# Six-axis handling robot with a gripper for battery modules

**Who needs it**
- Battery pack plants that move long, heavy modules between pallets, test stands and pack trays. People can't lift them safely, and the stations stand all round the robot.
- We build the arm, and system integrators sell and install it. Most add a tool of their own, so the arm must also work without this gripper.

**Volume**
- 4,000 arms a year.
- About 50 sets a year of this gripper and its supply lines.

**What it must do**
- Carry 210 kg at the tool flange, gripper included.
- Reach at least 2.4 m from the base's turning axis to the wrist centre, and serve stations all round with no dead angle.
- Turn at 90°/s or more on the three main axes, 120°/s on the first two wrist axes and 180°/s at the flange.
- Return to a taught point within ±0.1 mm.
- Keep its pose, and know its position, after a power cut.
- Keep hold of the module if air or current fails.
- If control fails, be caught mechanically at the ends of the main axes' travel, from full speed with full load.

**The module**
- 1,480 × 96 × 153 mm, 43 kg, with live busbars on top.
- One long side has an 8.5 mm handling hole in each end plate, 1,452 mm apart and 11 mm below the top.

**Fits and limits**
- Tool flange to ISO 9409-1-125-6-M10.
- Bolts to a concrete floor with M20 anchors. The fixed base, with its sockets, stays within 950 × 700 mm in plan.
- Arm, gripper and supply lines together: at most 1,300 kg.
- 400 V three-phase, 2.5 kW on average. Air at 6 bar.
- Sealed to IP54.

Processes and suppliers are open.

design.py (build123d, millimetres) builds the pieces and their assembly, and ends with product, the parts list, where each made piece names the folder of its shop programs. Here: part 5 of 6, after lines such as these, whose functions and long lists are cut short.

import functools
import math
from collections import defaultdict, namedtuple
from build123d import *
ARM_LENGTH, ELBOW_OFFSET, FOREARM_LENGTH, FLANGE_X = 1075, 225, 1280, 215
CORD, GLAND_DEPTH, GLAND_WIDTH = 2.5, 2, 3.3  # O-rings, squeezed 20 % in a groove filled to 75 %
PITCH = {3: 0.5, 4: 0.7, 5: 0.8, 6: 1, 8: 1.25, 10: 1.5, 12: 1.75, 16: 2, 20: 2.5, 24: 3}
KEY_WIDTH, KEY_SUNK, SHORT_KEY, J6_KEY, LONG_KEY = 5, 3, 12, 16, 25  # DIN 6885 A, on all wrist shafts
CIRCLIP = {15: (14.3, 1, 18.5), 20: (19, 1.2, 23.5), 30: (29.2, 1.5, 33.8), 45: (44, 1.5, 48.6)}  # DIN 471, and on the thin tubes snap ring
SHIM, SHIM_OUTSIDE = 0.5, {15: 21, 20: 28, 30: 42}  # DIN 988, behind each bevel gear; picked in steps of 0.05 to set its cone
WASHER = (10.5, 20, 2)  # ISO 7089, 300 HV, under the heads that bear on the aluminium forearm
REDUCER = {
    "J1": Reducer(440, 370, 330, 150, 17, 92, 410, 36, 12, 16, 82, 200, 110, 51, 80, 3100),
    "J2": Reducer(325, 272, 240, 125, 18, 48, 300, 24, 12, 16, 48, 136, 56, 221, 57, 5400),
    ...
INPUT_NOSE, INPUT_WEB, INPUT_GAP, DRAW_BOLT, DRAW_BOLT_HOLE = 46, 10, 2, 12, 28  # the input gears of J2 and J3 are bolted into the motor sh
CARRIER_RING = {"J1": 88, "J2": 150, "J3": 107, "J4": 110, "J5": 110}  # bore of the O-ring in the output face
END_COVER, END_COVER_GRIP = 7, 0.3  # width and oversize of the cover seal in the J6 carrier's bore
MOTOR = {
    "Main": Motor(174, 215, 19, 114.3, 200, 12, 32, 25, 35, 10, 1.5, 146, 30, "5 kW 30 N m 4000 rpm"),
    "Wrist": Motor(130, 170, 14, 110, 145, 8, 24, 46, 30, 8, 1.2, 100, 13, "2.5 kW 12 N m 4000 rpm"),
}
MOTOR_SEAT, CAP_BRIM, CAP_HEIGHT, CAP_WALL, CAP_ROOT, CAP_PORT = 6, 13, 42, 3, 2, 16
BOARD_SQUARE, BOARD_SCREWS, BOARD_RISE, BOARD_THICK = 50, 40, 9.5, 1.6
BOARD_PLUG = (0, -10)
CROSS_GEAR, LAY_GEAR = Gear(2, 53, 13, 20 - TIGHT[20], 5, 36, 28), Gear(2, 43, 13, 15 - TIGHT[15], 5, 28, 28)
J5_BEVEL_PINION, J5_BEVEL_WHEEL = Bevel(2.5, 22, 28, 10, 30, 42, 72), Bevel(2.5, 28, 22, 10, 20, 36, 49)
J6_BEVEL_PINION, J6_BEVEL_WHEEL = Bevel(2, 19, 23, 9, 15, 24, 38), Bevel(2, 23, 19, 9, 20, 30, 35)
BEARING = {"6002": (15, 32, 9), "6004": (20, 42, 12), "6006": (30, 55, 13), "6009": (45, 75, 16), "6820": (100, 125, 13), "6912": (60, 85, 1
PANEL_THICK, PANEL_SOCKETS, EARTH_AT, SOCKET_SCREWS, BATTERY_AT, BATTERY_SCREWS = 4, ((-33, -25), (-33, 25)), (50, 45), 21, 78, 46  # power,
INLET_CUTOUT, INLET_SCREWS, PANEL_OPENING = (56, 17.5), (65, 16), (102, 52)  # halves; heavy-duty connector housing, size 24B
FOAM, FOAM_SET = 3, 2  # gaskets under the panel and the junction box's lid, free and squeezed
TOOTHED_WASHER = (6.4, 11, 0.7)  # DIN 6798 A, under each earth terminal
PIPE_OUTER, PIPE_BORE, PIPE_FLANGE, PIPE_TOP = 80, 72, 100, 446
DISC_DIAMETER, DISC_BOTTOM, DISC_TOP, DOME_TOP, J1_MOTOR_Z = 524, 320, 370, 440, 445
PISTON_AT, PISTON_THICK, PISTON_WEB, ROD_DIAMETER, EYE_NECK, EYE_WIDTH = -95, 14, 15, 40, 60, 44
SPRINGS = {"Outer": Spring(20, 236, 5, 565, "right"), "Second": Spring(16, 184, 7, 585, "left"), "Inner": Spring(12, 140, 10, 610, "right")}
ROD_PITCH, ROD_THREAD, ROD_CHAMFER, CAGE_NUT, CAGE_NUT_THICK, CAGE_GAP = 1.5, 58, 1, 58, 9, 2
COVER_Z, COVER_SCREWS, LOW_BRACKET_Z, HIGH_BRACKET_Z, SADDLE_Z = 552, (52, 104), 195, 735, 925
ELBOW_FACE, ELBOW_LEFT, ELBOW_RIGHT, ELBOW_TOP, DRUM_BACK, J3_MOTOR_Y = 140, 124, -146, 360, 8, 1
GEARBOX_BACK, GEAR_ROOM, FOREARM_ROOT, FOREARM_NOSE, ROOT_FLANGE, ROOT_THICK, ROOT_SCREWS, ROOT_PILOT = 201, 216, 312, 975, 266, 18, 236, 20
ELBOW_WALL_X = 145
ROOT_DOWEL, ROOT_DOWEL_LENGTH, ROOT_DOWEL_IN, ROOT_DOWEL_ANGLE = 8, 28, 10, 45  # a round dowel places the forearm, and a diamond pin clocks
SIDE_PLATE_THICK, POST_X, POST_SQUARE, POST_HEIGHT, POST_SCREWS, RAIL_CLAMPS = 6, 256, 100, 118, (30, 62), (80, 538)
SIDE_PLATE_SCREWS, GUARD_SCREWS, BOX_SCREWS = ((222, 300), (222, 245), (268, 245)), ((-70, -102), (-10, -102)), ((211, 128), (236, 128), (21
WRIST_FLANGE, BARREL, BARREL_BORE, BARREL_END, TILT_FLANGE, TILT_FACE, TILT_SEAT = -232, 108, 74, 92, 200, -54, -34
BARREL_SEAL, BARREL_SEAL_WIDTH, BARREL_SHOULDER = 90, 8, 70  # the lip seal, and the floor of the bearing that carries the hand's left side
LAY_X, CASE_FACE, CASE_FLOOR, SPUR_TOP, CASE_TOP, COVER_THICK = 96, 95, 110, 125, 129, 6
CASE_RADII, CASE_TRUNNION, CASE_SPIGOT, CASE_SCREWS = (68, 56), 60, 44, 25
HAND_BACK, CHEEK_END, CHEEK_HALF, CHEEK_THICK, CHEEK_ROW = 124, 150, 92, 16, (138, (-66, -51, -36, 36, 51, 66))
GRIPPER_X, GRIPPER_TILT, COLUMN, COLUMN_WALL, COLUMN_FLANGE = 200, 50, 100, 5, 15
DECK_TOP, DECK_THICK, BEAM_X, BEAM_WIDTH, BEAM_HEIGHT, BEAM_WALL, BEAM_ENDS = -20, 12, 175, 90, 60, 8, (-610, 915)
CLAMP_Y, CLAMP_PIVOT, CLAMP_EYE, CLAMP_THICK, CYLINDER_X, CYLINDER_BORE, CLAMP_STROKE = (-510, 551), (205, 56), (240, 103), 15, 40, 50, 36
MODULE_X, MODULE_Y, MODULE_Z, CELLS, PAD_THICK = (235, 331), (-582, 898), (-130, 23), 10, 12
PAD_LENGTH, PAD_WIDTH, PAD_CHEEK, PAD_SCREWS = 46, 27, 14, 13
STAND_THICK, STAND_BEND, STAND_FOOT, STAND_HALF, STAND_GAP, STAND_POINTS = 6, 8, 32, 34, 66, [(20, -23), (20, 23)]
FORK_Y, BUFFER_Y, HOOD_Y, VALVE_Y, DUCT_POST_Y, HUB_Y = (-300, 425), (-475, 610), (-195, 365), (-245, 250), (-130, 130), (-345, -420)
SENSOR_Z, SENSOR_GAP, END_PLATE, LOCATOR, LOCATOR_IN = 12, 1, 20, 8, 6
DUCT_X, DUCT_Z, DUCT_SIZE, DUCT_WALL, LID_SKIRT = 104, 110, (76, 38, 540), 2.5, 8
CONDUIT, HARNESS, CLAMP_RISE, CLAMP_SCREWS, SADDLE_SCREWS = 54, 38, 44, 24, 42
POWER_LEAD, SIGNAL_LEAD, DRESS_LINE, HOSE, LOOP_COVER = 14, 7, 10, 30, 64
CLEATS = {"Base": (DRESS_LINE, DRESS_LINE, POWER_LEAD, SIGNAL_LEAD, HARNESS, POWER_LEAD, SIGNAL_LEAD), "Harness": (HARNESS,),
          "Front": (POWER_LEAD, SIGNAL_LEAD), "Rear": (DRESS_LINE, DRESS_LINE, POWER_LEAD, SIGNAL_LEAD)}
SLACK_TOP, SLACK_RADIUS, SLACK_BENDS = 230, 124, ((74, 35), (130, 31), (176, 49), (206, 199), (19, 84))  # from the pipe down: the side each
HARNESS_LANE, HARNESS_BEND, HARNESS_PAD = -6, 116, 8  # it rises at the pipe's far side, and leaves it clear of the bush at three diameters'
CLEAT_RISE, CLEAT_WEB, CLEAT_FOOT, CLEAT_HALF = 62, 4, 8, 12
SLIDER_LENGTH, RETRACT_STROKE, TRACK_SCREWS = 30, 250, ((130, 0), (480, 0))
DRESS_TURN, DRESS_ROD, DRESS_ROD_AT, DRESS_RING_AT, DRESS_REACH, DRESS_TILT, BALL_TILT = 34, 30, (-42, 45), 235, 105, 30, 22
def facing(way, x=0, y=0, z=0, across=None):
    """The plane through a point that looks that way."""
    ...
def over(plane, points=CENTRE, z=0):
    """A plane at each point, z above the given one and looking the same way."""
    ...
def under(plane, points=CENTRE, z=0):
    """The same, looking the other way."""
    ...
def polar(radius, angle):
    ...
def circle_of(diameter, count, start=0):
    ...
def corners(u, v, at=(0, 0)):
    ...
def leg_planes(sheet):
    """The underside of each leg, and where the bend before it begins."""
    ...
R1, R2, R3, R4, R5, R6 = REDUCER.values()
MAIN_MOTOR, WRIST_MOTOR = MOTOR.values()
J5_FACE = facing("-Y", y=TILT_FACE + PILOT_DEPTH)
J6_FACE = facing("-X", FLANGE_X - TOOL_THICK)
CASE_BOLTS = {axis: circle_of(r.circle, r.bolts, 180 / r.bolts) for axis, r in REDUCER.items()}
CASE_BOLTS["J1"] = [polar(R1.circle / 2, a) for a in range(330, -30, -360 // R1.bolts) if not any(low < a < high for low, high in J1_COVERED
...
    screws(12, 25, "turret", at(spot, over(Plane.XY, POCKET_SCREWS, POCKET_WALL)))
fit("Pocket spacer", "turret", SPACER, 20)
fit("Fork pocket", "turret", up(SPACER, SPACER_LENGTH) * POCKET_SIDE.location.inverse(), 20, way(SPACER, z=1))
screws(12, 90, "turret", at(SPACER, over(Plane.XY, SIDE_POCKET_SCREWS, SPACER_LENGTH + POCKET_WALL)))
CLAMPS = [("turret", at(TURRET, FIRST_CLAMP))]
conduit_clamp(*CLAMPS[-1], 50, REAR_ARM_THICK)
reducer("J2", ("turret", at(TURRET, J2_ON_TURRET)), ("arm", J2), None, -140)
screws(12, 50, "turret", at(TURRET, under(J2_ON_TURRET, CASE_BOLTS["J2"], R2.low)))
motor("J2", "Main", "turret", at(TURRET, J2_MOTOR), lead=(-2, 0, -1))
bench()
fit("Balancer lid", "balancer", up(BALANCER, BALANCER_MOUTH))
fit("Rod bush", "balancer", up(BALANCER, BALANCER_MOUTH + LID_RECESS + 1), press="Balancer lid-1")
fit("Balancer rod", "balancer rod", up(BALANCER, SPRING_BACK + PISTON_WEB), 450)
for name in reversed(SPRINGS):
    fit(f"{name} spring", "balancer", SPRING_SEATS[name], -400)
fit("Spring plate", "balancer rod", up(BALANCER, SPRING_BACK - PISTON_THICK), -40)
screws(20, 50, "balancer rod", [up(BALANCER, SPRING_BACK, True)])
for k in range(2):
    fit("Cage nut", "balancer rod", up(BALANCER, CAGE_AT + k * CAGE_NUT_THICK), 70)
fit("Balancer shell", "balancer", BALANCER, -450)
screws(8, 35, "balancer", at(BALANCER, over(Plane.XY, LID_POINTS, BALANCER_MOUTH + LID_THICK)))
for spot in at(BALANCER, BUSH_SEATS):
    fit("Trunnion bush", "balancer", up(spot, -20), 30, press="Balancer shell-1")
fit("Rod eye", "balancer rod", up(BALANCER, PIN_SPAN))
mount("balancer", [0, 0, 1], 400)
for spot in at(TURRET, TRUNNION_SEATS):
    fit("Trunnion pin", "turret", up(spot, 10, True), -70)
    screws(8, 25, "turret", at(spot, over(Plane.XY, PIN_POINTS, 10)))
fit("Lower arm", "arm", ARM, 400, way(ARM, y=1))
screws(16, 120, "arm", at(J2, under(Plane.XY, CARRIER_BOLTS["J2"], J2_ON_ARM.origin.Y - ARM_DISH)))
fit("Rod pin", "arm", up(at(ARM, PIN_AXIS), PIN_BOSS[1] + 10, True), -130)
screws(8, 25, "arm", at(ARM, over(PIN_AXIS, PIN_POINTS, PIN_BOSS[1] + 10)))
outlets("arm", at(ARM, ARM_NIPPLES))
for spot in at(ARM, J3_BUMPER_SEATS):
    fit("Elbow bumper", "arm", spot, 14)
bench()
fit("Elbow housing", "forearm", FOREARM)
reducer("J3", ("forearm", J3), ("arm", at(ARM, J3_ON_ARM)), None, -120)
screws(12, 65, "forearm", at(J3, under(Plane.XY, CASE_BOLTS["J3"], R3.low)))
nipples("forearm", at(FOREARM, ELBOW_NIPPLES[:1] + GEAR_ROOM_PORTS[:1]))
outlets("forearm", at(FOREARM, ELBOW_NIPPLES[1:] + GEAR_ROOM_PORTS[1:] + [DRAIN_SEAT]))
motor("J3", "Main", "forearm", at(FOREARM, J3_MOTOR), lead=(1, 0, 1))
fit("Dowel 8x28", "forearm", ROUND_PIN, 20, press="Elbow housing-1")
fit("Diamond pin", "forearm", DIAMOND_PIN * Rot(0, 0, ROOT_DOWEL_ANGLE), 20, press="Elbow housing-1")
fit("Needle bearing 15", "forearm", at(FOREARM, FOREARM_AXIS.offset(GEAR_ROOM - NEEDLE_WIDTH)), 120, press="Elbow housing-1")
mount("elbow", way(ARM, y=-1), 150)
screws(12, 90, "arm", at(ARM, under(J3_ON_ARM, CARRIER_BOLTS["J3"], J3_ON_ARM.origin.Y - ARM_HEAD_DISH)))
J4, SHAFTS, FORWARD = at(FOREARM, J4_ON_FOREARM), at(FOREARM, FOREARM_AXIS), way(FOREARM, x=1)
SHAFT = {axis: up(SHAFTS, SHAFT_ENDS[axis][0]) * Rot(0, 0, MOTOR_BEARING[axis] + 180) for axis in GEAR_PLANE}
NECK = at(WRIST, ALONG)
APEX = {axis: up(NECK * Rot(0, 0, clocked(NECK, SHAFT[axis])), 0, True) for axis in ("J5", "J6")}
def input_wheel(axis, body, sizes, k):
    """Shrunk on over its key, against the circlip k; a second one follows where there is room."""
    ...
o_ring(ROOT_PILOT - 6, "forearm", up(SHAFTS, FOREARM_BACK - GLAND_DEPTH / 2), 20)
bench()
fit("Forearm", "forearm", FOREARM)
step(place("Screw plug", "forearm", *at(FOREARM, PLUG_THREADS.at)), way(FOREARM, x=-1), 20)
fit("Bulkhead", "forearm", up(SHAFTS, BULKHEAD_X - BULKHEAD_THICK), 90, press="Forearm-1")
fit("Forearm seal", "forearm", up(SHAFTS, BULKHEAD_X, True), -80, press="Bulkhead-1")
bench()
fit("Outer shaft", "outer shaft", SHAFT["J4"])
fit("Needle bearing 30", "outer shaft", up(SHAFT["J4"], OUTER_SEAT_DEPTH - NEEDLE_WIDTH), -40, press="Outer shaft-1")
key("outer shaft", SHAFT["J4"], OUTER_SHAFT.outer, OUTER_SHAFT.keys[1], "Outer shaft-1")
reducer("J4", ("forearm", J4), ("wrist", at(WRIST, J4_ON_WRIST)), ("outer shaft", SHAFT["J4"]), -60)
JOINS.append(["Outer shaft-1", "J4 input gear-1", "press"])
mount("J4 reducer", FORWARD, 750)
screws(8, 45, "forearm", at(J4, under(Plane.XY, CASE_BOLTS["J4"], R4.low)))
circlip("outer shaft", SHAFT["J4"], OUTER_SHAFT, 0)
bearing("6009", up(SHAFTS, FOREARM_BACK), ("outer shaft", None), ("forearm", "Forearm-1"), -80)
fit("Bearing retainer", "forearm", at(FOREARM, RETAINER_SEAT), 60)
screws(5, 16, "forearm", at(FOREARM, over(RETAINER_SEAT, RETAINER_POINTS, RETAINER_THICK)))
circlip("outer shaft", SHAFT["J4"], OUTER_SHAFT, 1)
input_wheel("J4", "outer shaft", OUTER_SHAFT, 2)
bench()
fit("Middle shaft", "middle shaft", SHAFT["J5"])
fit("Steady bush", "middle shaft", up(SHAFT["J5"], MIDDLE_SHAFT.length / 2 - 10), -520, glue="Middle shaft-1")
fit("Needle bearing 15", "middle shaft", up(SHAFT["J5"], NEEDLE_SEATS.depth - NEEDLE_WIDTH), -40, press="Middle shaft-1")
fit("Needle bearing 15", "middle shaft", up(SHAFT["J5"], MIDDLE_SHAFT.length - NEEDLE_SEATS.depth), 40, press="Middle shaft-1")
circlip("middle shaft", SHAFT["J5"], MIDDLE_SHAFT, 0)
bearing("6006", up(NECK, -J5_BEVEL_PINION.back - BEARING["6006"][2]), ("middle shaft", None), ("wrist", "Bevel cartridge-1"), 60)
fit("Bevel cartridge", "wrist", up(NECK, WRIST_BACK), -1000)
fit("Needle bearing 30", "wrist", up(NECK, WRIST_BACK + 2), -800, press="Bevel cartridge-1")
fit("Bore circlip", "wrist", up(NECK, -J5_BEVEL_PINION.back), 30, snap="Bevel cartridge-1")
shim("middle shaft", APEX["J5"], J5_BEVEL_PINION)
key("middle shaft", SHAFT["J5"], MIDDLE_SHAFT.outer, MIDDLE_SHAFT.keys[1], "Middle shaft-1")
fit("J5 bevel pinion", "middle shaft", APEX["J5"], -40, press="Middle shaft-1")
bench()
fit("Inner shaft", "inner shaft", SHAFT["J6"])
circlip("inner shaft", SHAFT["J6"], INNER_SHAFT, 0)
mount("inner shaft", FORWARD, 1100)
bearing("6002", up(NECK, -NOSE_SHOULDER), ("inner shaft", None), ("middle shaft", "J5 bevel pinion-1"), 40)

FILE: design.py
fit("Pinion circlip", "middle shaft", up(NECK, -J6_BEVEL_PINION.back), 30, snap="J5 bevel pinion-1")
shim("inner shaft", APEX["J6"], J6_BEVEL_PINION)
key("inner shaft", SHAFT["J6"], INNER_SHAFT.outer, INNER_SHAFT.keys[1], "Inner shaft-1")
fit("J6 bevel pinion", "inner shaft", APEX["J6"], -40, press="Inner shaft-1")  # against the shaft's tail, which stands out behind
mount("wrist shafts", FORWARD, 900)
fit("Wrist body", "wrist", WRIST, 300, FORWARD)
JOINS.append(["Bevel cartridge-1", "Wrist body-1", "press"])
screws(8, 40, "wrist", at(WRIST, over(ALONG, CARRIER_BOLTS["J4"], WRIST_FLANGE)), up(NECK, WRIST_FLANGE))
input_wheel("J5", "middle shaft", MIDDLE_SHAFT, 1)
input_wheel("J6", "inner shaft", INNER_SHAFT, 1)
mount("forearm", FORWARD, 150)
ROOT_SEATS, ROOT_MIDDLE = at(FOREARM, over(FOREARM_AXIS, ROOT_POINTS, FOREARM_ROOT + ROOT_THICK)), up(SHAFTS, FOREARM_ROOT + ROOT_THICK)
for spot in ROOT_SEATS:
    lead_in(place("Washer", "forearm", spot), way(spot, z=10), list(spot.position - ROOT_MIDDLE.position))
screws(10, 40, "forearm", [up(spot, WASHER[2]) for spot in ROOT_SEATS], up(ROOT_MIDDLE, WASHER[2]))
nipples("forearm", [at(FOREARM, FOREARM_NIPPLE)])
outlets("wrist", [at(WRIST, WRIST_OUTLET)])
for axis, pinion, spout in (("J4", "Wrist pinion", 30), ("J5", "Wrist pinion", 70), ("J6", "J6 pinion", -90)):
    spot = at(FOREARM, REAR_MOTOR[axis])
    motor(axis, "Wrist", "forearm", spot, clocked(spot, SHAFT[axis]), pinion, spout)

# ---- J5: the carrier sits on the wrist body, the case turns the cheek
J5, J5_CASE, LEFT = at(WRIST, J5_FACE), at(HAND, J5_FACE), way(WRIST, y=1)
bench()
J5_WHEEL_APEX = in_mesh(at(WRIST, SIDE), J5_BEVEL_WHEEL, APEX["J5"])
J5_INPUT = J5 * Rot(0, 0, clocked(J5, J5_WHEEL_APEX))
reducer("J5", ("hand", J5_CASE), ("wrist", J5), ("J5 input", J5_INPUT))
shim("J5 input", J5_WHEEL_APEX, J5_BEVEL_WHEEL)
key("J5 input", J5_INPUT, J5_BEVEL_WHEEL.bore, (-14, SHORT_KEY), "J5 input gear-1")
fit("J5 bevel wheel", "J5 input", J5_WHEEL_APEX, -50, press="J5 input gear-1")
fit("Tilt ring", "hand", up(J5_CASE, R5.low, True), 70)
mount("J5 reducer", way(WRIST, y=-1), 80)
screws(8, 30, "wrist", at(WRIST, over(ACROSS, CARRIER_BOLTS["J5"], TILT_SEAT)))
bearing("6912", up(at(WRIST, ACROSS), BARREL_SHOULDER), ("hand", None), ("wrist", "Wrist body-1"), 40)
fit("Barrel seal", "wrist", up(at(WRIST, ACROSS), BARREL_END, True), -20, press="Wrist body-1")

# ---- J6: the case sits on the hand housing, the carrier takes the tool flange
J6, J6_CASE = at(TOOL * Pos(-FLANGE_X, 0, 0), J6_FACE), at(HAND, J6_FACE)
CROSS = at(HAND, ACROSS)
CROSS_APEX = in_mesh(CROSS, J6_BEVEL_WHEEL, APEX["J6"])
LAY_APEX = at(HAND, LAY_AXIS) * Rot(0, 0, -clocked(CROSS, CROSS_APEX) * CROSS_GEAR.teeth / LAY_GEAR.teeth)
J6_WHEEL_APEX = in_mesh(up(at(HAND, ALONG), LAY_X), J6_BEVEL_WHEEL, LAY_APEX)
J6_INPUT = J6_CASE * Rot(0, 0, clocked(J6_CASE, J6_WHEEL_APEX))
bench()
reducer("J6", ("hand", J6_CASE), ("tool", J6), ("J6 input", J6_INPUT))
shim("J6 input", J6_WHEEL_APEX, J6_BEVEL_WHEEL)
key("J6 input", J6_INPUT, J6_BEVEL_WHEEL.bore, (R6.height + 11, SHORT_KEY), "J6 input gear-1")
fit("J6 bevel wheel", "J6 input", J6_WHEEL_APEX, -40, press="J6 input gear-1")  # the shaft's tail stands on an anvil in the carrier's bore, which is closed afterwards
fit("End cover", "tool", J6, -20, press="J6 reducer carrier-1")
fit("Hand housing", "hand", HAND, 80, way(HAND, x=-1))
screws(8, 30, "hand", at(J6_CASE, under(Plane.XY, CASE_BOLTS["J6"], R6.low)))
for spot in at(HAND, over(CHEEK_FACE, CHEEK_DOWELS, -10)):
    fit("Dowel 10x20", "hand", spot, 20, press="Hand housing-1")
mount("hand", way(HAND, x=1), 150)
fit("Wrist cheek", "hand", HAND, 70, way(WRIST, y=-1))
screws(8, 30, "hand", at(HAND, over(CHEEK_FACE, CHEEK_POINTS, CHEEK_THICK - 1)))
CASE_SHAFTS = [("cross shaft", CROSS_APEX, CROSS_SHAFT, "6004", "J6 bevel wheel", J6_BEVEL_WHEEL, "Cross gear"),
               ("lay shaft", LAY_APEX, LAY_SHAFT, "6002", "J6 bevel pinion", J6_BEVEL_PINION, "Lay gear")]
bench()
fit("Gear case", "hand", HAND)
for body, spot, sizes, number, bevel, cone, _ in CASE_SHAFTS:
    start = up(spot, SPUR_TOP - sizes.clips[1][0])
    bench()
    shaft = fit(body.capitalize(), body, start)
    circlip(body, start, sizes, 0)
    bearing(number, up(spot, cone.back), (body, None), ("hand", "Gear case-1"), -40)
    shim(body, spot, cone)
    key(body, start, sizes.outer, sizes.keys[0], shaft)
    fit(bevel, body, spot, -40, press=shaft)
    mount(body, way(spot, z=-1), 120)
    bearing(number, up(spot, SPUR_FOOT - BEARING[number][2]), (body, None), ("hand", "Gear case-1"), 50)
    fit(f"Shim {sizes.outer}", body, up(spot, SPUR_FOOT), 40)
    key(body, start, sizes.outer, sizes.keys[1], shaft)
mount("gear case", LEFT, 120)
screws(8, 20, "hand", at(HAND, over(LAY_AXIS, CASE_POINTS, CASE_FLOOR - 8)))
screws(8, 50, "hand", at(HAND, over(CHEEK_FACE, CASE_BOLTS["J5"], CHEEK_THICK - 1)))  # only now, when the 6912 has lined the hand up
for body, spot, sizes, *_, spur in CASE_SHAFTS:
    fit(spur, body, up(spot, SPUR_TOP, True), -40, press=f"{body.capitalize()}-1")
    circlip(body, PLACES[body.capitalize()][0], sizes, 1)
COVER_TOP = CASE_TOP + GASKET_SET + COVER_THICK
fit("Gasket", "hand", up(CROSS, CASE_TOP), 20)
fit("Gear cover", "hand", up(CROSS, CASE_TOP + GASKET_SET), 20)

screws(5, 16, "hand", at(CROSS, over(Plane.XY, LID_SCREWS, COVER_TOP)))
nipples("hand", [up(CROSS, COVER_TOP), *at(HAND, [CHEEK_NIPPLE, HAND_NIPPLE])])
outlets("hand", [at(HAND, HAND_OUTLET)])
FLANGE = at(TOOL, ALONG)
bench()
fit("Tool flange", "tool", up(FLANGE, -FLANGE_LENGTH))
fit("Dowel 10x20", "tool", FLANGE * Pos(*TOOL_DOWEL[0], -9), 20, press="Tool flange-1")
mount("tool flange", way(FLANGE, z=1), 30)
screws(8, 20, "tool", at(FLANGE, over(Plane.XY, CARRIER_BOLTS["J6"], -8.5)))

# ---- covers, guards and the harness's clamps
fit("Harness cover", "arm", at(ARM, COVER_SEAT))
step(place("Toothed washer", "arm", *at(ARM, over(COVER_SEAT, COVER_POINTS, HARNESS_COVER.thick))), way(at(ARM, COVER_SEAT), z=1), 10)  # they earth the cover
screws(6, 12, "arm", at(ARM, over(COVER_SEAT, COVER_POINTS, HARNESS_COVER.thick + TOOTHED_WASHER[2])))
earth_stud("arm", at(ARM, ARM_EARTH))
fit("Saddle", "arm", at(ARM, SADDLE_SEAT))
screws(6, 12, "arm", at(ARM, over(SADDLE_SEAT, SADDLE_POINTS, 3)))
SIDE_PLATE_FRAME = at(FOREARM, SIDE_PLATE_SEAT) * Pos(0, SHELF_Z, 0) * Rot(0, 0, -90)
fit("Side plate", "forearm", SIDE_PLATE_FRAME, -10)
screws(6, 16, "forearm", at(FOREARM, under(SIDE_PLATE_SEAT, SIDE_PLATE_SCREWS)))
screws(6, 10, "forearm", at(FOREARM, under(SIDE_PLATE_SEAT, SPARE_POINTS)))
ELBOW_CLIP = at(at(SIDE_PLATE_FRAME, leg_planes(SIDE_PLATE)[1][0]), SHELF_SEAT)
fit("Saddle", "forearm", ELBOW_CLIP)
screws(6, 10, "forearm", at(ELBOW_CLIP, over(Plane.XY, SADDLE_POINTS, 3)))
fit("Motor guard", "forearm", at(FOREARM, facing("+X", ELBOW_WALL_X, across=(0, 0, -1))), 260)
screws(6, 12, "forearm", at(FOREARM, over(GUARD_SEAT, GUARD_SCREWS, 3)))
BOX = at(FOREARM, over(BOX_SEAT, [(BOX_X, 0)])[0]) * leg_planes(JUNCTION_BOX)[1][0].location.inverse()
BACK_WALL, FLOOR, FRONT_WALL = (at(BOX, plane) for plane, _, _ in leg_planes(JUNCTION_BOX))
ENTRY, GLAND, TOOL_SOCKET = (up(wall * Pos(*spot), 0, True) for wall, spot in ((BACK_WALL, ENTRY_AT), (FLOOR, BOX_GLAND), (FRONT_WALL, BOX_SOCKET)))
BLOCK, BOX_EARTH = FRONT_WALL * Pos(BLOCK_AT, 0, BOX_WALL), FLOOR * Pos(*BOX_EARTH_AT, BOX_WALL)
bench()
fit("Junction box", "forearm", BOX)
for v, travel in ((BOX_SPAN[0] + BOX_END_THICK, 20), (BOX_SPAN[1], -20)):  # TIG, tight all round
    fit("Box end", "forearm", at(FLOOR, facing("-Y", y=v)), travel, weld="Junction box-1")
earth_stud("forearm", BOX_EARTH, BOX_WALL)
fit("Connector block", "forearm", BLOCK, 80, way(BLOCK, x=1))
screws(4, 10, "forearm", at(BLOCK, under(Plane.XY, BLOCK_POINTS, -BOX_WALL)))
for piece, spot in (("Harness gland", GLAND), ("Socket", TOOL_SOCKET)):
    fit(piece, "forearm", spot)
    screws(3, 6, "forearm", at(spot, over(Plane.XY, corners(SOCKET_SCREWS, SOCKET_SCREWS), 3)))
fit("Socket cap", "forearm", up(TOOL_SOCKET, 22), 15, press="Socket-1")  # this gripper doesn't use the robot's own tool socket
fit("Cable entry", "forearm", ENTRY)
screws(4, 20, "forearm", at(ENTRY, over(Plane.XY, corners(*ENTRY_SCREWS), ENTRY_THICK)))
mount("junction box", way(FLOOR, z=1), 100)
screws(6, 12, "forearm", at(FOREARM, over(BOX_SEAT, BOX_SCREWS, BOX_WALL)))
fit("Box gasket", "forearm", up(FLOOR, BOX_DEPTH), 20)
fit("Box lid", "forearm", up(FLOOR, BOX_DEPTH + FOAM_SET), 20)
screws(5, 16, "forearm", at(FLOOR, over(Plane.XY, BOX_LID_POINTS, BOX_DEPTH + FOAM_SET + BOX_LID_THICK)))

# ---- dress pack on the arm
for piece, seat_plane, points in (("Low bracket", LOW_BRACKET_SEAT, LOW_BRACKET_POINTS), ("High bracket", HIGH_BRACKET_SEAT, HIGH_BRACKET_POINTS)):
    fit(piece, "arm", at(ARM, seat_plane))
    screws(8, 16, "arm", at(ARM, over(seat_plane, points, 5)))
CLAMPS += [("arm", at(at(ARM, LOW_BRACKET_SEAT), over(leg_planes(LOW_BRACKET)[1][0], [LOW_CLAMP_AT], 5)[0]) * Rot(0, 0, 180)),
           ("arm", at(at(ARM, HIGH_BRACKET_SEAT), over(leg_planes(HIGH_BRACKET)[2][0], [HIGH_CLAMP_AT], 5)[0]) * Rot(0, 0, -90))]
for clamp in CLAMPS[-2:]:
    conduit_clamp(*clamp, 16, 5)
RAIL_FRAME = up(FOREARM, ELBOW_TOP + POST_HEIGHT + 6)
bench()
fit("Post foot", "forearm", at(FOREARM, POST_SEAT))
fit("Post", "forearm", up(at(FOREARM, POST_SEAT), 6), weld="Post foot-1")
fit("Rail", "forearm", RAIL_FRAME, weld="Post-1")
CLAMPS += [("forearm", RAIL_FRAME * Pos(x, 0, 6) * Rot(0, 0, -90)) for x in RAIL_CLAMPS]
conduit_clamp(*CLAMPS[-2], 16, 6, "Conduit guide")
# The slider grips the conduit; when the wrist pulls, it squeezes the spring against the front guide, and draws the slack back afterwards
step(place("Retract track", "forearm", up(RAIL_FRAME, RAIL.thick)) + place("Retract slider", "retractor", up(RAIL_FRAME, RAIL.thick)), way(RAIL_FRAME, z=1), 100)
screws(5, 12, "forearm", at(RAIL_FRAME, under(Plane.XY, TRACK_SCREWS)))
COIL = at(RAIL_FRAME, facing("+X", SLIDER_FRONT, 0, RAIL.thick + CLAMP_RISE))
fit("Retract spring", "forearm", COIL)
conduit_clamp(*CLAMPS[-1], 16, 6, "Conduit guide")
mount("retractor", way(FOREARM, z=1), 50)
screws(8, 20, "forearm", at(FOREARM, over(POST_SEAT, corners(*POST_SCREWS), 6)))

# ---- gripper
bench()
fit("Deck", "tool", up(GRIPPER, DECK_TOP - DECK_THICK))
fit("Beam", "tool", at(GRIPPER, BEAM_AXIS), 50, way(GRIPPER, z=1))
screws(8, 20, "tool", at(GRIPPER, under(DECK_FACE, DECK_POINTS, -DECK_THICK)))
for spot in at(GRIPPER, under(BEAM_AXIS) + over(BEAM_AXIS, z=BEAM.length)):
    fit("Beam plug", "tool", spot, 20, press="Beam-1")
for y in FORK_Y:
    fit("Fork", "tool", at(GRIPPER, facing("-Z", FORK_POINTS[0][0] - 16, y, DECK_TOP - DECK_THICK)))
screws(8, 30, "tool", at(GRIPPER, under(DECK_FACE, FORK_POINTS, -DECK_THICK - FORK.thick)))
for piece, seats, points, thread, length, grip in (("Buffer", BUFFER_SEATS, BUFFER_POINTS, 5, 16, 9), ("Pivot block", PIVOT_SEATS, PIVOT_POINTS, 6, 40, PIVOT_HEIGHT),
                                                   ("Valve island", VALVE_SEATS, VALVE_POINTS, 6, 20, 8), ("Sensor hub", HUB_SEATS, HUB_POINTS, 6, 20, 8),
                                                   ("Code reader", [READER_SEAT], READER_POINTS, 5, 10, 4), ("Distance gauge", [GAUGE_SEAT], GAUGE_POINTS, 5, 10, 4),
                                                   ("Duct post", DUCT_POST_SEATS, FOOT_PAIR, 6, 16, 4)):
    for spot in at(GRIPPER, seats):
        fit(piece, "tool", spot)
        screws(thread, length, "tool", at(spot, over(Plane.XY, points, grip)))
HUB_PLUGS, GAUGE_PLUGS = [p for hub in HUB_SEATS for p in over(hub, HUB_PORTS, 60)], over(GAUGE_SEAT, GAUGE_PORTS, 18)
step(place("Sensor plug", "tool", *at(GRIPPER, HUB_PLUGS + GAUGE_PLUGS)), way(GRIPPER, z=1), 20)
step(place("Sensor", "tool", *at(GRIPPER, SENSOR_SEATS)), way(GRIPPER, x=1), 40)
step(place("Locating pin", "tool", *at(GRIPPER, LOCATOR_SEATS)), way(GRIPPER, x=1), 20)
for spot in at(GRIPPER, HOOD_SEATS):
    fit("Hood", "tool", spot, 120, way(GRIPPER, z=1))
    screws(5, 10, "tool", at(spot, under(Plane.XY, HOOD_POINTS)))
fit("Duct", "tool", at(GRIPPER, DUCT_AXIS), 50, way(GRIPPER, z=1))
screws(4, 8, "tool", at(GRIPPER, DUCT_SCREWS))
fit("Duct lid", "tool", at(GRIPPER, DUCT_AXIS), 20, way(GRIPPER, z=1))
for z in (75, DUCT_SIZE[2] - 95):
    BENCHES[-1].append({"put": place("Cable tie", "tool", up(at(GRIPPER, DUCT_AXIS), z)), "in_place": "tied"})
    JOINS.extend([BODIES["tool"][-1], copy, "tie"] for copy in ("Duct-1", "Duct lid-1"))
# A module slides over the forks onto the two pins, and the clamps are set on it
CORNER = GRIPPER * Pos(MODULE_X[0], MODULE_Y[0] + END_PLATE, MODULE_Z[0])
TRAY = up(CORNER, MODULE_HEIGHT - 4)
ENDS = [at(CORNER, facing(side, MODULE_WIDTH / 2, y, MODULE_HEIGHT / 2)) for side, y in (("-Y", 0), ("+Y", CELLS * CELL_LENGTH))]
step(place("Cell row", "tool", CORNER) + place("Busbar tray", "tool", TRAY) + place("Busbar", "tool", *at(TRAY, over(Plane.XY, BUSBARS))) + place("Module end", "tool", *ENDS)
     + place("Module terminal", "tool", ENDS[0] * Pos(0, 34, END_PLATE), ENDS[1] * Pos(0, -34, END_PLATE)), way(GRIPPER, x=1), 200)
JOINS += [["Cell row-1", f"Fork-{k}", "rests"] for k in (1, 2)]
CYLINDERS = {side: GRIPPER * Pos(CYLINDER_X, y, CLAMP_EYE[1]) for side, y in zip(("right", "left"), CLAMP_Y)}
for k, ((side, cylinder), y) in enumerate(zip(CYLINDERS.items(), CLAMP_Y)):
    hook = at(GRIPPER, facing("-Y", y=y + CLAMP_THICK / 2))
    bench()
    fit("Clamp arm", f"{side} clamp", hook)
    for spot in at(hook, PAD_SEATS[::-1]):
        fit("Clamp pad", f"{side} clamp", spot, -PAD_CHEEK - 1)
        screws(4, 20, f"{side} clamp", at(spot, PAD_HOLES))
    mount(f"{side} clamp", way(GRIPPER, z=1), 120)
    fit("Dowel 12x50", "tool", at(GRIPPER, facing("+Y", CLAMP_PIVOT[0], y - 25, CLAMP_PIVOT[1])), math.copysign(55, y), press=f"Pivot block-{k + 1}")
    step(place("Cylinder barrel", f"{side} cylinder", cylinder) + place("Cylinder rod", f"{side} piston", cylinder), way(GRIPPER, z=1), 80)
    fit("Dowel 10x40", f"{side} piston", at(cylinder, facing("+Y", ROD_REACH, -20)), 45, press=f"Cylinder rod-{k + 1}")
    for spot in at(GRIPPER, STAND_SEATS[2 * k:2 * k + 2]):
        lead_in(place("Cylinder stand", "tool", spot), way(spot, x=-10), way(spot, z=200))
        screws(8, 20, "tool", at(spot, over(Plane.XY, STAND_POINTS, STAND_THICK)))
bench()
fit("Column foot", "tool", up(GRIPPER, DECK_TOP))
fit("Column", "tool", up(FLANGE, COLUMN_FLANGE) * Rot(0, 0, 90), -50, weld="Column foot-1")
fit("Column plate", "tool", FLANGE, -50, weld="Column-1")
fit("Tool pilot", "tool", up(FLANGE, -PILOT_OUT), -20, press="Column plate-1")
mount("column", way(TOOL, x=-1), 200)
screws(10, 25, "tool", at(GRIPPER, under(DECK_FACE, FOOT_POINTS, -DECK_THICK)))
mount("gripper", way(TOOL, x=1), 100)
screws(10, 25, "tool", at(FLANGE, over(Plane.XY, TOOL_POINTS, COLUMN_FLANGE)), up(FLANGE, COLUMN_FLANGE))  # driven through the slots in deck and foot

# ---- dress pack at the flange
HOLDER = at(FLANGE, under(DRESS_EAR, [HOLDER_AT])[0])
RING = HOLDER * Pos(DRESS_RING_AT - HOLDER_AT[0], 0, -DRESS_ROD_AT[0]) * Rot(DRESS_TILT, 0, 0) * Rot(0, 0, 90) * Pos(DRESS_REACH, 0, 0)
fit("Rod holder", "tool", HOLDER, 50, way(HOLDER, x=1))
screws(8, 30, "tool", at(HOLDER, under(Plane.XY, HOLDER_POINTS, -COLUMN_FLANGE)))
fit("Dress tube", "tool", at(HOLDER, facing("+X", -18, 0, -DRESS_ROD_AT[0])), 60)
fit("Set screw", "tool", up(at(HOLDER, HOLDER_SET_SCREW), -1), 16)
fit("Dress ring", "tool", up(RING, -RING_THICK / 2), 90, way(HOLDER, x=1))
fit("Set screw", "tool", up(at(up(RING, -RING_THICK / 2), RING_SET_SCREW), -1), 16)
fit("Ball sleeve", "tool", up(RING, 0, True), 90, clamp="Dress ring-1")
screws(6, 25, "tool", at(up(RING, -RING_THICK / 2), PINCH_SCREWS))
fit("Tube plug", "tool", up(PLACES["Dress tube"][0], DRESS_TUBE.length), 14, press="Dress tube-1")
BALL = at(up(RING, 0, True), BALL_AXIS)
fit("Hose collar", "tool", up(BALL, 84), 20, press="Ball sleeve-1")

# ================================================================ pieces
YELLOW, BLACK, IRON, ALUMINIUM = "#f2cd13 paint", "black paint", "ductile iron", "aluminium 6061-T6"

MADE = [
    ("cast iron", "dark grey paint", ["Base"]),
    (IRON, YELLOW, ["Turret", "Lower arm", "Balancer shell", "Balancer lid", "Wrist body", "Wrist cheek", "Hand housing", "Gear case"]),
    ("aluminium A356", YELLOW, ["Elbow housing", "Forearm"]),
    ("case-hardening steel 16MnCr5", "steel", ["J1 pinion", "Centre gear", "Wrist pinion", "J6 pinion", "J4 wheel", "J5 wheel", "J6 wheel", "Cross gear", "Lay gear"]),
    ("hardened shaft steel", "steel", ["Outer shaft", "Middle shaft", "Inner shaft", "Cross shaft", "Lay shaft", "Balancer rod"]),
    ("alloy steel 42CrMo4", "blackened steel", ["Trunnion pin", "Rod pin", "Tool flange"]),
    ("steel C45", "blackened steel", ["Cable pipe", "Spring plate", "Bevel cartridge", "Dress tube", "Tool pilot", "Stop slider"]),
    (IRON, "dark grey paint", ["Stop track"]),
    ("steel C45", YELLOW, ["Tilt ring"]),
    ("spring steel", BLACK, [f"{name} spring" for name in SPRINGS]),
    ("steel DC01", "dark grey paint", ["Connector panel"]),
    ("steel DC01", YELLOW, ["Harness cover", "Side plate", "Motor guard", "Junction box"]),
    ("mild steel S235", YELLOW, ["Box end", "Box lid", "Pocket spacer"]),
    ("mild steel S235", BLACK, ["Fork pocket", "Low bracket", "High bracket", "Post foot", "Post", "Rail"]),
    ("mild steel S235", "zinc steel", ["Column plate", "Column", "Column foot", "Cylinder stand", "Duct post"]),
    ("mild steel S235", "#173a9c paint", ["Fork"]),
    (ALUMINIUM, YELLOW, ["Gear cover"]),
    (ALUMINIUM, "aluminium", ["Deck", "Beam", "Clamp arm", "Pivot block", "Rod holder", "Dress ring", "Bulkhead"]),
    ("aluminium 5052-H32", "aluminium", ["Hood"]),
    ("phenolic laminate", "#c4aa78 plastic", ["Clamp pad"]),
    ("acetal (POM)", "#1545b8 plastic", ["Buffer"]),
    ("PBT-GF30 V0", "#d3283a plastic", ["Main encoder cap", "Wrist encoder cap"]),
    ("rubber NBR", "black rubber", ["Gasket"]),
    ("foam", "black rubber", ["Panel gasket", "Box gasket"]),
    ("PVC", "#b9bbc4 plastic", ["Duct", "Duct lid"]),
    ("FR4", "green plastic", ["Encoder board"]),
    ("alloy steel 42CrMo4", "blackened steel", ["Stop pin"]),
    ("mild steel S235", "zinc steel", ["Crush tube", "Stop cover", "Bearing retainer"]),
]
# Both aluminium castings need T6, for which the shop has no furnace: they go out to a heat treater before they are machined
PIECES = {name: {"folder": name.lower().replace(" ", "_"), "material": material, "finish": finish} for material, finish, names in MADE for name in names}
# All screws are of class 12.9 and go in with thread locker, and the gear case sits on flange sealant; neither is listed as a join
PIECES |= {name: {"bought": f"ISO4762 M{thread}x{length}", "finish": "blackened steel"} for name, (thread, length) in SCREWS.items()}
PIECES |= {name: {"bought": f"ORING {bore}x{CORD}", "finish": "black rubber", "material": "rubber NBR"} for name, bore in O_RINGS.items()}


def threads(planes, size, depth, male=False, pitch=0):
    return [{"male": male, "d": size, "pitch": pitch or PITCH[size], "from": list(p.origin), "to": list(p.offset(-depth).origin)} for p in planes]


def buy(name, what, finish, grams=None, material="steel", **more):
    PIECES[name] = {"bought": what, "finish": finish, "material": material, **({"grams": round(grams, 1)} if grams else {}), **more}


for axis, r in REDUCER.items():
    unit, grams = f"cycloidal reducer {r.flange} x {r.height}, ratio {r.ratio}, {r.torque} N m, with main bearings and seals", 1000 * r.kg
    if input_bearings(axis):
        unit += {"J1": ", input sleeve on a ball bearing 6820", "J4": ", input sleeve on a ball bearing 6808"}.get(axis, ", input shaft on two ball bearings")
        buy(f"{axis} input bearing", unit, "chrome", {"J1": 310, "J4": 33}.get(axis, 42))
    buy(f"{axis} reducer case", unit, "blackened steel", 0.34 * grams, threads=threads(over(Plane.XY, CASE_BOLTS[axis], r.high), r.bolt, 40) if axis == "J1" else [])
    buy(f"{axis} reducer carrier", unit, "blackened steel", 0.37 * grams, threads=threads(under(Plane.XY, CARRIER_BOLTS[axis]), r.screw, levels(r)[0] - 1))
    buy(f"{axis} main bearing", unit, "chrome", 0.03 * grams)
    buy(f"{axis} cycloid disc", unit, "steel", 0.08 * grams)
    buy(f"{axis} crankshaft", unit, "steel", 0.02 * grams)
    buy(f"{axis} input gear", unit, "steel")
    buy(f"{axis} reducer seal", unit, "black rubber", 0.002 * grams, "rubber NBR")
    for side in ("case", "carrier")[:1 + (axis in CARRIER_RING)]:
        buy(f"{axis} {side} O-ring", unit, "black rubber", material="rubber NBR")
for size, m in MOTOR.items():
    unit, grams = f"AC servo motor {m.square} square, 400 V, {m.rating}, with 90 V spring brake", 1000 * m.kg
    buy(f"{size} motor housing", unit, BLACK, 0.25 * grams, "aluminium",
        threads=threads(under(Plane.XY, cap_points(m), -m.length), 4, 10) + threads(under(Plane.XY, BOARD_POINTS, -m.length - BOARD_RISE), 3, BOARD_RISE))
    buy(f"{size} motor stator", unit, "copper", 0.38 * grams, "copper")
    buy(f"{size} motor rotor", unit, "steel", 0.26 * grams, threads=threads([MAIN_SHAFT_END], DRAW_BOLT, DRAW_BOLT_HOLE) if m is MAIN_MOTOR else [])
    buy(f"{size} motor brake", unit, "zinc steel", 0.09 * grams)
    buy(f"{size} motor bearing", unit, "chrome", 0.01 * grams)
    buy(f"{size} circlip", f"shaft circlip DIN 471 {m.shaft} x {m.clip}", "blackened steel", material="spring steel", flexible=True)
for number, (bore, outside, width) in BEARING.items():
    grade = " C3" * (number != "6820")  # an outer ring that is pressed in would take up all of the normal radial play
    for ring in ("inner", "outer"):
        buy(f"Bearing {number} {ring}", f"ball bearing {number}{grade}, {bore} x {outside} x {width}" + ", sealed both sides" * (number == "6009"), "chrome")
for axis, gear in (("J5", J5_BEVEL_PINION), ("J6", J6_BEVEL_PINION)):
    for half in ("pinion", "wheel"):
        buy(f"{axis} bevel {half}", f"straight bevel {half}, hardened, of a lapped pair {gear.teeth}:{gear.mate}, module {gear.module}, bore ground H6 to order", "steel")
for size in ("8x28", "8x60", "10x20", "10x40", "12x50", "20x40"):
    PIECES[f"Dowel {size}"] = {"bought": f"ISO2338 {size}"}
PIECES["Set screw"] = {"bought": "ISO4026 M8x12", "finish": "blackened steel"}
PIECES["Nut"] = {"bought": "ISO4032 M6"}
PIECES["Washer"] = {"bought": "ISO7089 M10", "finish": "blackened steel"}
buy("Encoder magnet", "encoder magnet 6 x 3, NdFeB, magnetised across its diameter, in an aluminium holder with spigot 8", "chrome")
buy("Magnet holder", PIECES["Encoder magnet"]["bought"], "aluminium", material="aluminium")
for shaft, (_, thick, _) in CIRCLIP.items():
    buy(f"Circlip {shaft}", f"shaft circlip {'DIN 471' if shaft < MIDDLE_SHAFT.outer else 'of flat wire, SW'} {shaft} x {thick}", "blackened steel", material="spring steel", flexible=True)
buy("Pinion circlip", "bore circlip of flat wire, SB 32 x 1.2", "blackened steel", material="spring steel", flexible=True)
buy("Bore circlip", "bore circlip DIN 472 55 x 2", "blackened steel", material="spring steel", flexible=True)
for shaft, outside in SHIM_OUTSIDE.items():
    buy(f"Shim {shaft}", f"shim washer DIN 988 {shaft} x {outside} x {SHIM}", "steel")
buy("Locating pin", f"hardened locating pin {LOCATOR} with taper nose, hexagon shoulder and stud M10", "steel", threads=threads([Plane.XY], 10, 10, True))
for length, name in KEYS.items():
    buy(name, f"parallel key DIN6885 A 5 x 5 x {length}, steel C45", "steel")
buy("Needle bearing 30", "needle bearing HK3012, 30 x 37 x 12", "chrome", 23)
buy("Needle bearing 15", "needle bearing HK1512, 15 x 21 x 12", "chrome", 11)
buy("Rod bush", "wrapped composite bush 40 x 44 x 40", "bronze", material="bronze")
buy("Trunnion bush", "wrapped composite bush 40 x 44 x 20", "bronze", material="bronze")
buy("Pipe seal", "lip seal DIN 3760 80 x 100 x 10, NBR", "black rubber", 62, "rubber NBR")
buy("Barrel seal", f"lip seal DIN 3760 {CASE_TRUNNION} x {BARREL_SEAL} x {BARREL_SEAL_WIDTH}, NBR", "black rubber", 55, "rubber NBR")
buy("Forearm seal", "lip seal DIN 3760 58 x 80 x 8, NBR", "black rubber", 40, "rubber NBR")
buy("End cover", f"end cover seal {R6.bore} x {END_COVER}, NBR on a steel cup", "black rubber", 6, "rubber NBR")
buy("Diamond pin", f"diamond locating pin {ROOT_DOWEL} x {ROOT_DOWEL_LENGTH}, hardened, shank p6, head e6", "steel")
buy("Steady bush", "sintered bronze bush 15 x 20 x 20", "bronze", material="bronze")
buy("Screw plug", "screw plug DIN 906 M10 x 1", "blackened steel", threads=threads([Plane.XY], 10, 8, True, 1))
buy("Cage nut", "slotted lock nut DIN 981 KM 8, M40 x 1.5", "blackened steel", threads=threads(under(Plane.XY), ROD_DIAMETER, CAGE_NUT_THICK, pitch=ROD_PITCH))
PIECES["Balancer rod"]["threads"] = threads(over(Plane.XY, z=ROD_LENGTH), ROD_DIAMETER, ROD_THREAD, True, ROD_PITCH) + [t for cut in ROD_CUTS for t in threads(cut.at, cut.size, cut.depth)]
buy("Rod eye", "rod eye with plain bearing 40, stud M24", "blackened steel", threads=threads(over(Plane.XY, z=-EYE_NECK), 24, 36, True))
buy("Grease nipple", "grease nipple DIN 71412 A M8", "zinc steel", threads=threads([Plane.XY], 8, 5.5, True))
buy("Eye bolt", "lifting eye bolt DIN 580 M20", "blackened steel", threads=threads([Plane.XY], 20, 30, True))
buy("Bumper", "stop buffer 44 x 36 x 12 with stud M8", "black rubber", 45, "rubber NR", threads=threads([Plane.XY], 8, 10, True))
buy("Elbow bumper", "stop buffer 30 x 30 x 12 with stud M8", "black rubber", 30, "rubber NR", threads=threads([Plane.XY], 8, 10, True))
# Power: five modules of 4 poles, 690 V 40 A, for the 18 phases, and one of 12 for the brakes. Signals: four modules of 12 poles, one for the field bus and one for air.
buy("Base socket", "keyed heavy-duty connector 24B with seal, earth and six modules, to 690 V 40 A", "aluminium", 420, "aluminium")
buy("Pipe bush", f"bell-mouth cable bush for a bore of {PIPE_BORE}", "black plastic", material="PA6")
for name, leads in CLEATS.items():
    buy(f"{name} cleat", f"split cable cleat with rubber inserts for {', '.join(map(str, leads))}", "black plastic", material="PP")
buy("Earth terminal", "ring terminal M6 for 16 mm2, protective earth", "zinc steel", 5, "copper")
buy("Toothed washer", "toothed lock washer DIN 6798 A 6.4", "zinc steel")
buy("Socket", "keyed flange socket 40, 12 poles, 24 V 5 A", "aluminium", 140, "aluminium")
buy("Harness gland", "flanged cable gland with seal and grip for 38, IP65", "black plastic", 50, "PA6")
buy("Battery box", "battery box with four D cells, 6 V, with 1 A fuse and cord grip", "black plastic", 720, "ABS")
buy("Motor plug", "keyed power and brake plug, 6 poles, 630 V 40 A", "dark grey plastic", 90, "aluminium")
buy("Connector block", "block of keyed plug connectors, 60 poles, 630 V 40 A", "dark grey plastic", 260, "PA6", threads=threads(under(Plane.XY, BLOCK_POINTS), 4, 10))
buy("Socket cap", "sealing cap for a socket of 40", "#e4e2dc plastic", material="LDPE")
buy("Cable entry", "split cable entry frame with seal and gripping grommets for 4 x 14 and 4 x 7, IP54", "black plastic", 70, "PA6")
buy("Encoder socket", "keyed panel socket M12, 8 poles, IP67, thread M16 x 1.5 with O-ring, and a short lead with two JST PH plugs", "chrome", 22, "brass",
    threads=threads([Plane.XY], CAP_PORT, 9, True, 1.5) + threads(over(Plane.XY, z=SOCKET_RISE), 12, 9, pitch=1))
buy("Socket nut", "gland lock nut M16 x 1.5", "chrome", material="brass", threads=threads(under(Plane.XY), CAP_PORT, 4, pitch=1.5))
buy("Encoder plug", "moulded angle plug M12 with coupling screw, keyed, 8 poles, IP67", "black plastic", 20, "PA6", threads=threads([Plane.XY], 12, 8, True, 1))
buy("Saddle", "saddle clip 42 x 32", YELLOW)
buy("Conduit clamp", "dress pack clamp for conduit 54, with gripping insert and steel nuts", "#2b2d33 plastic", 170, "PA6-GF30", threads=threads(under(Plane.XY, CLAMP_POINTS), 8, 16))
buy("Conduit guide", "dress pack clamp for conduit 54, with sliding insert and steel nuts", "#2b2d33 plastic", 170, "PA6-GF30", threads=PIECES["Conduit clamp"]["threads"])
buy("Retract spring", f"dress pack compression spring for conduit 54, wire {COIL_WIRE}, free length {COIL_FREE}", "grey paint", material="spring steel")
buy("Retract track", f"dress pack slide, stroke {RETRACT_STROKE}, with a collar that grips conduit 54", BLACK, material="aluminium", threads=threads(under(Plane.XY, TRACK_SCREWS), 5, 6))
buy("Retract slider", PIECES["Retract track"]["bought"], "#6d727c plastic", material="PA6")
buy("Hose collar", f"strain relief collar for conduit 54 and hose {HOSE}", "aluminium", material="aluminium")
buy("Tube plug", "ribbed plug for tube 30 x 4", "black plastic", material="LDPE")
buy("Cable tie", "cable tie 4.8 x 300", "black plastic", None, "PA6", flexible=True)
buy("Ball sleeve", "ball joint end sleeve for conduit 54", "#2b2d33 plastic", 380, "PA6")
buy("Cylinder barrel", f"round air cylinder {CYLINDER_BORE} x {CLAMP_STROKE + 4}, front trunnions, rod clevis, spring-applied rod lock with release port, throttles, two-point position sensor, 1180 N at 6 bar", "aluminium", 950, "aluminium")
buy("Cylinder rod", PIECES["Cylinder barrel"]["bought"], "chrome", 720)
buy("Valve island", "valve island with five 5/2 solenoid valves, 24 V 5 W, IO-Link", "#b4b8c2 plastic", 950, "aluminium")
buy("Sensor hub", "field bus and IO-Link hub, 8 x M12, 24 V", "#d4561e plastic", 420, "PA6", threads=threads(over(Plane.XY, HUB_PORTS, 60), 12, 10, pitch=1))
buy("Sensor plug", "moulded plug M12, 4 poles", "black plastic", 15, "PA6", threads=threads([Plane.XY], 12, 8, True, 1))
buy("Sensor", "inductive proximity switch M12 x 1, 24 V, 4 mm on all metals", "brass", 35, "brass", threads=threads([Plane.XY], 12, 30, True, 1))
buy("Code reader", "camera code reader, 24 V 4 W, IO-Link", "#45484f plastic", 320, "aluminium")
buy("Distance gauge", "flat laser distance sensor, 24 V 2 W, 2 x M12", "aluminium", 260, "aluminium", threads=threads(over(Plane.XY, GAUGE_PORTS, 18), 12, 10, pitch=1))
buy("Beam plug", "ribbed end plug for hollow section 90 x 60 x 8, with cable hole", "#a9adb5 plastic", 45, "PA6")
for name, finish, grams in (("Cell row", "#1a97d4 plastic", 42000), ("Busbar tray", "#26282d plastic", 500), ("Busbar", "aluminium", 15),
                            ("Module end", "black plastic", 200), ("Module terminal", "#e8641c plastic", 60)):
    buy(name, "battery module of prismatic cells, the workpiece", finish, grams, "aluminium", prop=True)

# ================================================================ cables


def via(body, *points):
    return [[body, point(FRAMES[body], *p)] for p in points]


def through(body, frame, x=0, y=0, z=0, heading=(0, 0, 1)):
    return [[body, point(frame, x, y, z), way(frame, *heading)]]


def headed(body, *points):
    return [stop for p in points for stop in through(body, FRAMES[body], *p)]


def cable(diameter, finish, *runs):
    """Points without a heading of their own take that from one neighbour to the other."""
    stops = [stop for run in runs for stop in run]
    spots = [Vector(stop[1]) for stop in stops]
    legs = [(b - a).normalized() for a, b in zip(spots, spots[1:])]
    headings = [(a + b).normalized() for a, b in zip(legs[:1] + legs, legs + legs[-1:])]
    return {"d": diameter, "finish": finish, "through": [[*stop, list(heading)][:3] for stop, heading in zip(stops, headings)]}


def clamped(k):
    return through(*CLAMPS[k], z=CLAMP_RISE, heading=(0, 1, 0))


def motor_leads(axis, power, signal):
    """To the plug of motor and brake, to the encoder's plug, and from its socket to the board."""
    m = MOTORS[axis]
    body = m["body"]
    return [cable(POWER_LEAD, RUBBER, power, through(body, at(m["plug"], PLUG_SPOUT), heading=DOWN)),
            cable(SIGNAL_LEAD, RUBBER, signal, through(body, at(m["signal"], ENCODER_SPOUT), heading=DOWN)),
            cable(3, RUBBER, through(body, m["rear"], z=CAP_HEIGHT - 9, heading=DOWN), through(body, m["board"], *BOARD_PLUG))]


def cleated(body, name, k, heading=(0, 0, 1)):
    spot = at(FRAMES[body], CLEAT_SEATS[name]) * cleat_bore(name, k).location
    return [stop for z in (-CLEAT_HALF, CLEAT_HALF) for stop in through(body, spot, z=z * heading[2], heading=heading)]


def slack_turn():
    """Frames along the bundle, 15 degrees apart at most, from the base's cleat round its hollow and up into the pipe."""
    frames = [up(BASE, SLACK_TOP) * Rot(0, 0, -90)]
    for side, angle in SLACK_BENDS:
        count, centre = math.ceil(angle / 15), Rot(0, 0, side) * Pos(SLACK_RADIUS, 0, 0)
        for _ in range(count):
            frames.insert(0, frames[0] * centre * Rot(0, -angle / count, 0) * centre.inverse())
    return frames


def across_j1(k, sockets, lane, *turret_cleat, bend=()):
    """From the back of its sockets through bore k of the base's cleat, in its lane round the slack turn and up the pipe, and through a cleat on the turret."""
    u, v = (sum(PANEL_SOCKETS[s][i] for s in sockets) / len(sockets) for i in (0, 1))
    gathered = slack_turn()[1 if CLEATS["Base"][k] == HARNESS else 4:] + [up(BASE, DISC_BOTTOM) * Rot(0, 0, -45)]
    return (through("base", PANEL_FRAME, min(cleat_bore("Base", k).origin.Y, u + INLET_CUTOUT[0] - 8), v, -17, DOWN) + cleated("base", "Base", k, DOWN)
            + [stop for frame in gathered for stop in through("base", frame, *lane)] + (bend or through("turret", TURRET, *lane, DOME_TOP)) + cleated("turret", *turret_cleat))


def from_block(axis, lead, *points):
    """From the plug block out through the junction box's cable entry."""
    lane = ENTRY * Pos(ENTRY_LANES[lead], -ENTRY_ROWS[axis], 0)
    return through("forearm", lane, z=BLOCK_HEIGHT - BOX_FLOOR - 3 * BOX_WALL) + through("forearm", lane, z=ENTRY_THICK) + via("forearm", *points)


def along_duct(across, high, start=DUCT_SIZE[2] / 2 + 8):
    """Through the duct from left to right, in one length."""
    return [stop for y in (start, -DUCT_SIZE[2] / 2 - 8) for stop in through("tool", GRIPPER, DUCT_X + across, y, DUCT_Z + high, (0, -1, 0))]


def to_hub(k):
    """In an arch down onto a port of its own."""
    plug = HUB_PLUGS[k]
    return via("tool", (plug.origin.X + 40, plug.origin.Y, 140 - plug.origin.X / 5)) + through("tool", at(GRIPPER, plug), z=52, heading=DOWN)


def in_loom(x=0, y=0):
    return through("tool", LOOM, x, y, -18) + through("tool", LOOM, x, y) + via("tool", *[(u, v + y, z + x) for u, v, z in ((118, -62, 88), (50, -95, 92), (12, -175, 160), (-20, -235, 178))])


def from_earth(body, stud):
    return through(body, stud, 0, 21, TOOTHED_WASHER[2] + 4.2, (0, 1, 0))


def from_plug(plane):
    return through("tool", at(GRIPPER, plane), z=52)


RUBBER, CORRUGATED, SLEEVING, AIR, FRONT, DOWN = "black rubber", "#34363d plastic", "#8b8e98 plastic", "#1668e0 plastic", (1, 0, 0), (0, 0, -1)
GREEN_YELLOW = "#7fb52a plastic"
FLANK, LOOM = at(ARM, ARM_FLANK), at(GRIPPER, LOOM_HOLE)
MOUTH = at(TURRET, Plane((-430, 280, 450), z_dir=(0, 10, 2)))  # the conduit begins behind the turret's rear arm
WEAR_RINGS = [("forearm", at(FOREARM, Plane((912, 0, 534), z_dir=(10, 0, -1)))), ("hand", at(WRIST, Plane((72, -186, -86), z_dir=(8, 2, -6)))),
              ("hand", at(WRIST, Plane((212, -42, -128), z_dir=(4, 9, 1)))), ("tool", at(WRIST, Plane((235, 70, -70), z_dir=(-2, 9, 3))))]
PIPE_BEND = [stop for angle in range(90, 0, -15) for stop in through(
    "turret", TURRET * Pos(0, HARNESS_LANE + HARNESS_BEND, DOME_TOP + HARNESS_PAD + CLEAT_RISE - HARNESS_BEND) * Rot(angle, 0, 0), z=HARNESS_BEND, heading=(0, 1, 0))]
# 900 of harness lie between the turret's cleat and the arm's cover: it stays slack, and bends at three diameters, over all of J2's range
SHOULDER_LOOP = (headed("turret", (7, 194, 497, (2.3, 8.8, -4.1)), (50, 282, 478, (5.6, 8.3, 0.3)), (120, 358, 520, (5.5, 5, 6.7)), (168, 386, 632, (1.8, -1, 9.8)))
                 + headed("arm", (-108, 352, 130, (3.3, -1.2, 9.4))))
ELBOW_LOOP = via("arm", (-60, 332, 1028), (-165, 332, 1078), (-165, 296, 1175), (-50, 262, 1248)) + via("forearm", (120, 230, 192))
# 1,270 of conduit lie between the high clamp and the rear guide: with the retractor's whole stroke drawn, they still bend at three diameters from J3 = -150 to +79
RETRACT_LOOP = headed("forearm", (-200, 344, 127, (-7, -3.9, 4.4)), (-407, 172, 281, (-2.2, -7, 6.3)), (-319, 7, 458, (7.4, -3.5, 4.2)))
HOSE_END = DUCT_SIZE[2] / 2 - 40
CABLES = [
    cable(CONDUIT, CORRUGATED, through("turret", MOUTH), via("turret", (-378, 372, 478)), clamped(0), via("turret", (20, 392, 415), (195, 392, 430)), via("arm", (-20, 402, -70)), clamped(1), via("arm", (-40, 412, 640)), clamped(2),
          RETRACT_LOOP, clamped(3), through("retractor", COIL), clamped(4), through(*WEAR_RINGS[0]),
          via("wrist", (-170, -50, 262), (-70, -135, 170), (-22, -194, 20)), through(*WEAR_RINGS[1]), through("hand", WRIST, 166, -132, -122, (7, 7, -1)),
          *[through(*ring) for ring in WEAR_RINGS[2:]], through("tool", BALL, z=-14), through("tool", BALL, z=60)),
    *[cable(82, CORRUGATED, through(*ring, z=-16), through(*ring, z=16)) for ring in WEAR_RINGS],
    *[cable(14, CORRUGATED, *[through("forearm", FOREARM, x, 0, z + side * 35, (10, 0, -1)) for x, z in ((920, 533), (990, 526))]) for side in (-1, 1)],  # the first ring's two fingers
    cable(HOSE, CORRUGATED, through("tool", BALL, z=60), through("tool", BALL, z=108), via("tool", (-62, 395, 150), (25, 448, 130), (96, 380, 130)),
          *[through("tool", GRIPPER, DUCT_X + 16, y, DUCT_Z + 20, (0, -1, 0)) for y in (HOSE_END + 48, HOSE_END)]),
    # The gripper's cable and air line, from the base into the conduit's mouth
    *[cable(DRESS_LINE, finish, across_j1(k, [1], polar(28, 158 + 21 * k), "Rear", k),
            via("turret", *[(x - 12 * k, y, z - 6 * k) for x, y, z in ((-160, 30, 495), (-250, 90, 415), (-390, 175, 425))]),
            through("turret", MOUTH, 6 - 12 * k)) for k, finish in enumerate((RUBBER, AIR))],
    cable(HARNESS, SLEEVING, across_j1(4, [0, 1], (0, HARNESS_LANE), "Harness", 0, bend=PIPE_BEND), SHOULDER_LOOP,
          through("arm", FLANK, 350, 0, 6, (10, 1, -5)), *[through("arm", FLANK, u, 0, -23, FRONT) for u in (440, 800)], through("arm", FLANK, SADDLE_Z, 0, 21, FRONT),
          ELBOW_LOOP, through("forearm", ELBOW_CLIP, z=21, heading=FRONT), via("forearm", (292, 148, 162), (318, 98, 88), (270, 0, 38)),
          *[through("forearm", GLAND, z=z, heading=DOWN) for z in (30, BLOCK_WIDTH / 2 - BLOCK_AT - 2 * BOX_WALL)]),
    cable(LOOP_COVER, SLEEVING, SHOULDER_LOOP[1:], through("arm", FLANK, 290, -12, 34, (10, 3, -3))),
    cable(LOOP_COVER, SLEEVING, ELBOW_LOOP),
    cable(4, GREEN_YELLOW, from_earth("forearm", BOX_EARTH), through("forearm", BLOCK, -12, BLOCK_ENDS[0], 42, (0, 1, 0))),
    cable(4, GREEN_YELLOW, from_earth("arm", at(ARM, ARM_EARTH)), through("arm", FLANK, COVER_Z + 170, 0, -12, FRONT)),
    cable(4, GREEN_YELLOW, from_earth("base", EARTH), via("base", (-340, 72, 100), (-230, 82, 100), (-110, 60, 160)), through("base", at(BASE, BASE_EARTH), 0, 21, TOOTHED_WASHER[2] + 4.2, (0, -1, 0))),
    *[cable(4, GREEN_YELLOW, from_earth("base", EARTH), through("base", PANEL_FRAME, 36, v / 2 - 10, -40, (-1, 0, 0)), through("base", PANEL_FRAME, u + 50, v - 8, -17)) for u, v in PANEL_SOCKETS],
    cable(4, RUBBER, through("base", PANEL_FRAME, BATTERY_AT, 0, -6, DOWN), through("base", PANEL_FRAME, 48, 20, -50, (-2, 1, 0)), through("base", PANEL_FRAME, PANEL_SOCKETS[1][0] + 48, 34, -17)),
    *motor_leads("J1", across_j1(2, [0], polar(27, 204), "Rear", 2) + via("turret", (-165, -62, 520), (-172, -112, 535)),
                 across_j1(3, [1], polar(30, 226), "Rear", 3) + via("turret", (-146, -50, 560), (-150, -100, 680))),
    *motor_leads("J2", across_j1(5, [0], polar(27, -12), "Front", 0) + via("turret", (142, -110, 522), (195, -218, 549)),
                 across_j1(6, [1], polar(29, 11), "Front", 1) + via("turret", (150, -100, 540), (190, -250, 580))),
    *motor_leads("J3", from_block("J3", POWER_LEAD, (100, -186, 76), (0, -195, 112), (-88, -190, 104)), from_block("J3", SIGNAL_LEAD, (105, -232, 58), (62, -278, 52))),

    *motor_leads("J4", from_block("J4", POWER_LEAD, (118, -200, 128), (108, -196, 200)), from_block("J4", SIGNAL_LEAD, (80, -225, 190), (-25, -185, 280))),
    *motor_leads("J5", from_block("J5", POWER_LEAD), from_block("J5", SIGNAL_LEAD, (60, -222, 112), (-45, -185, 150))),
    *motor_leads("J6", from_block("J6", POWER_LEAD, (90, -206, 100), (-30, -190, 190), (-78, -90, 245), (-80, 12, 295)), from_block("J6", SIGNAL_LEAD, (50, -236, 130), (-70, -172, 196), (-86, -40, 220))),
    cable(SIGNAL_LEAD, RUBBER, through("forearm", BLOCK, 0, BLOCK_ENDS[0], 42, (0, -1, 0)), through("forearm", TOOL_SOCKET, z=-16)),
    # The first hub reads the five proximity switches (their leads share a sleeve) and both cylinders' sensors, and hangs on the second
    cable(24, SLEEVING, in_loom()),
    *[cable(4, RUBBER, through("tool", at(GRIPPER, spot), z=-30, heading=DOWN),
            *[through("tool", GRIPPER, LOOM_HOLE.origin.X + x, along, 4 + y, (0, -side, 0)) for along in (spot.origin.Y - 30 * side, LOOM_HOLE.origin.Y + 26 * side)], in_loom(x, y), to_hub(k))
      for k, (spot, (x, y)) in enumerate(zip(SENSOR_SEATS, circle_of(10, 5))) for side in [math.copysign(1, spot.origin.Y - LOOM_HOLE.origin.Y)]],
    cable(4, RUBBER, through("right cylinder", at(CYLINDERS["right"], CYLINDER_SWITCH)), via("tool", (14, -480, 150), (30, -420, 160)), to_hub(6)),
    cable(4, RUBBER, through("left cylinder", at(CYLINDERS["left"], CYLINDER_SWITCH)), via("tool", (14, 520, 150), (50, 400, 160)), along_duct(-10, 30), to_hub(7)),
    cable(5, RUBBER, from_plug(HUB_PLUGS[5]), through("tool", at(GRIPPER, HUB_PLUGS[13]), y=38, z=90, heading=(0, -1, 0)), to_hub(13)[1:]),
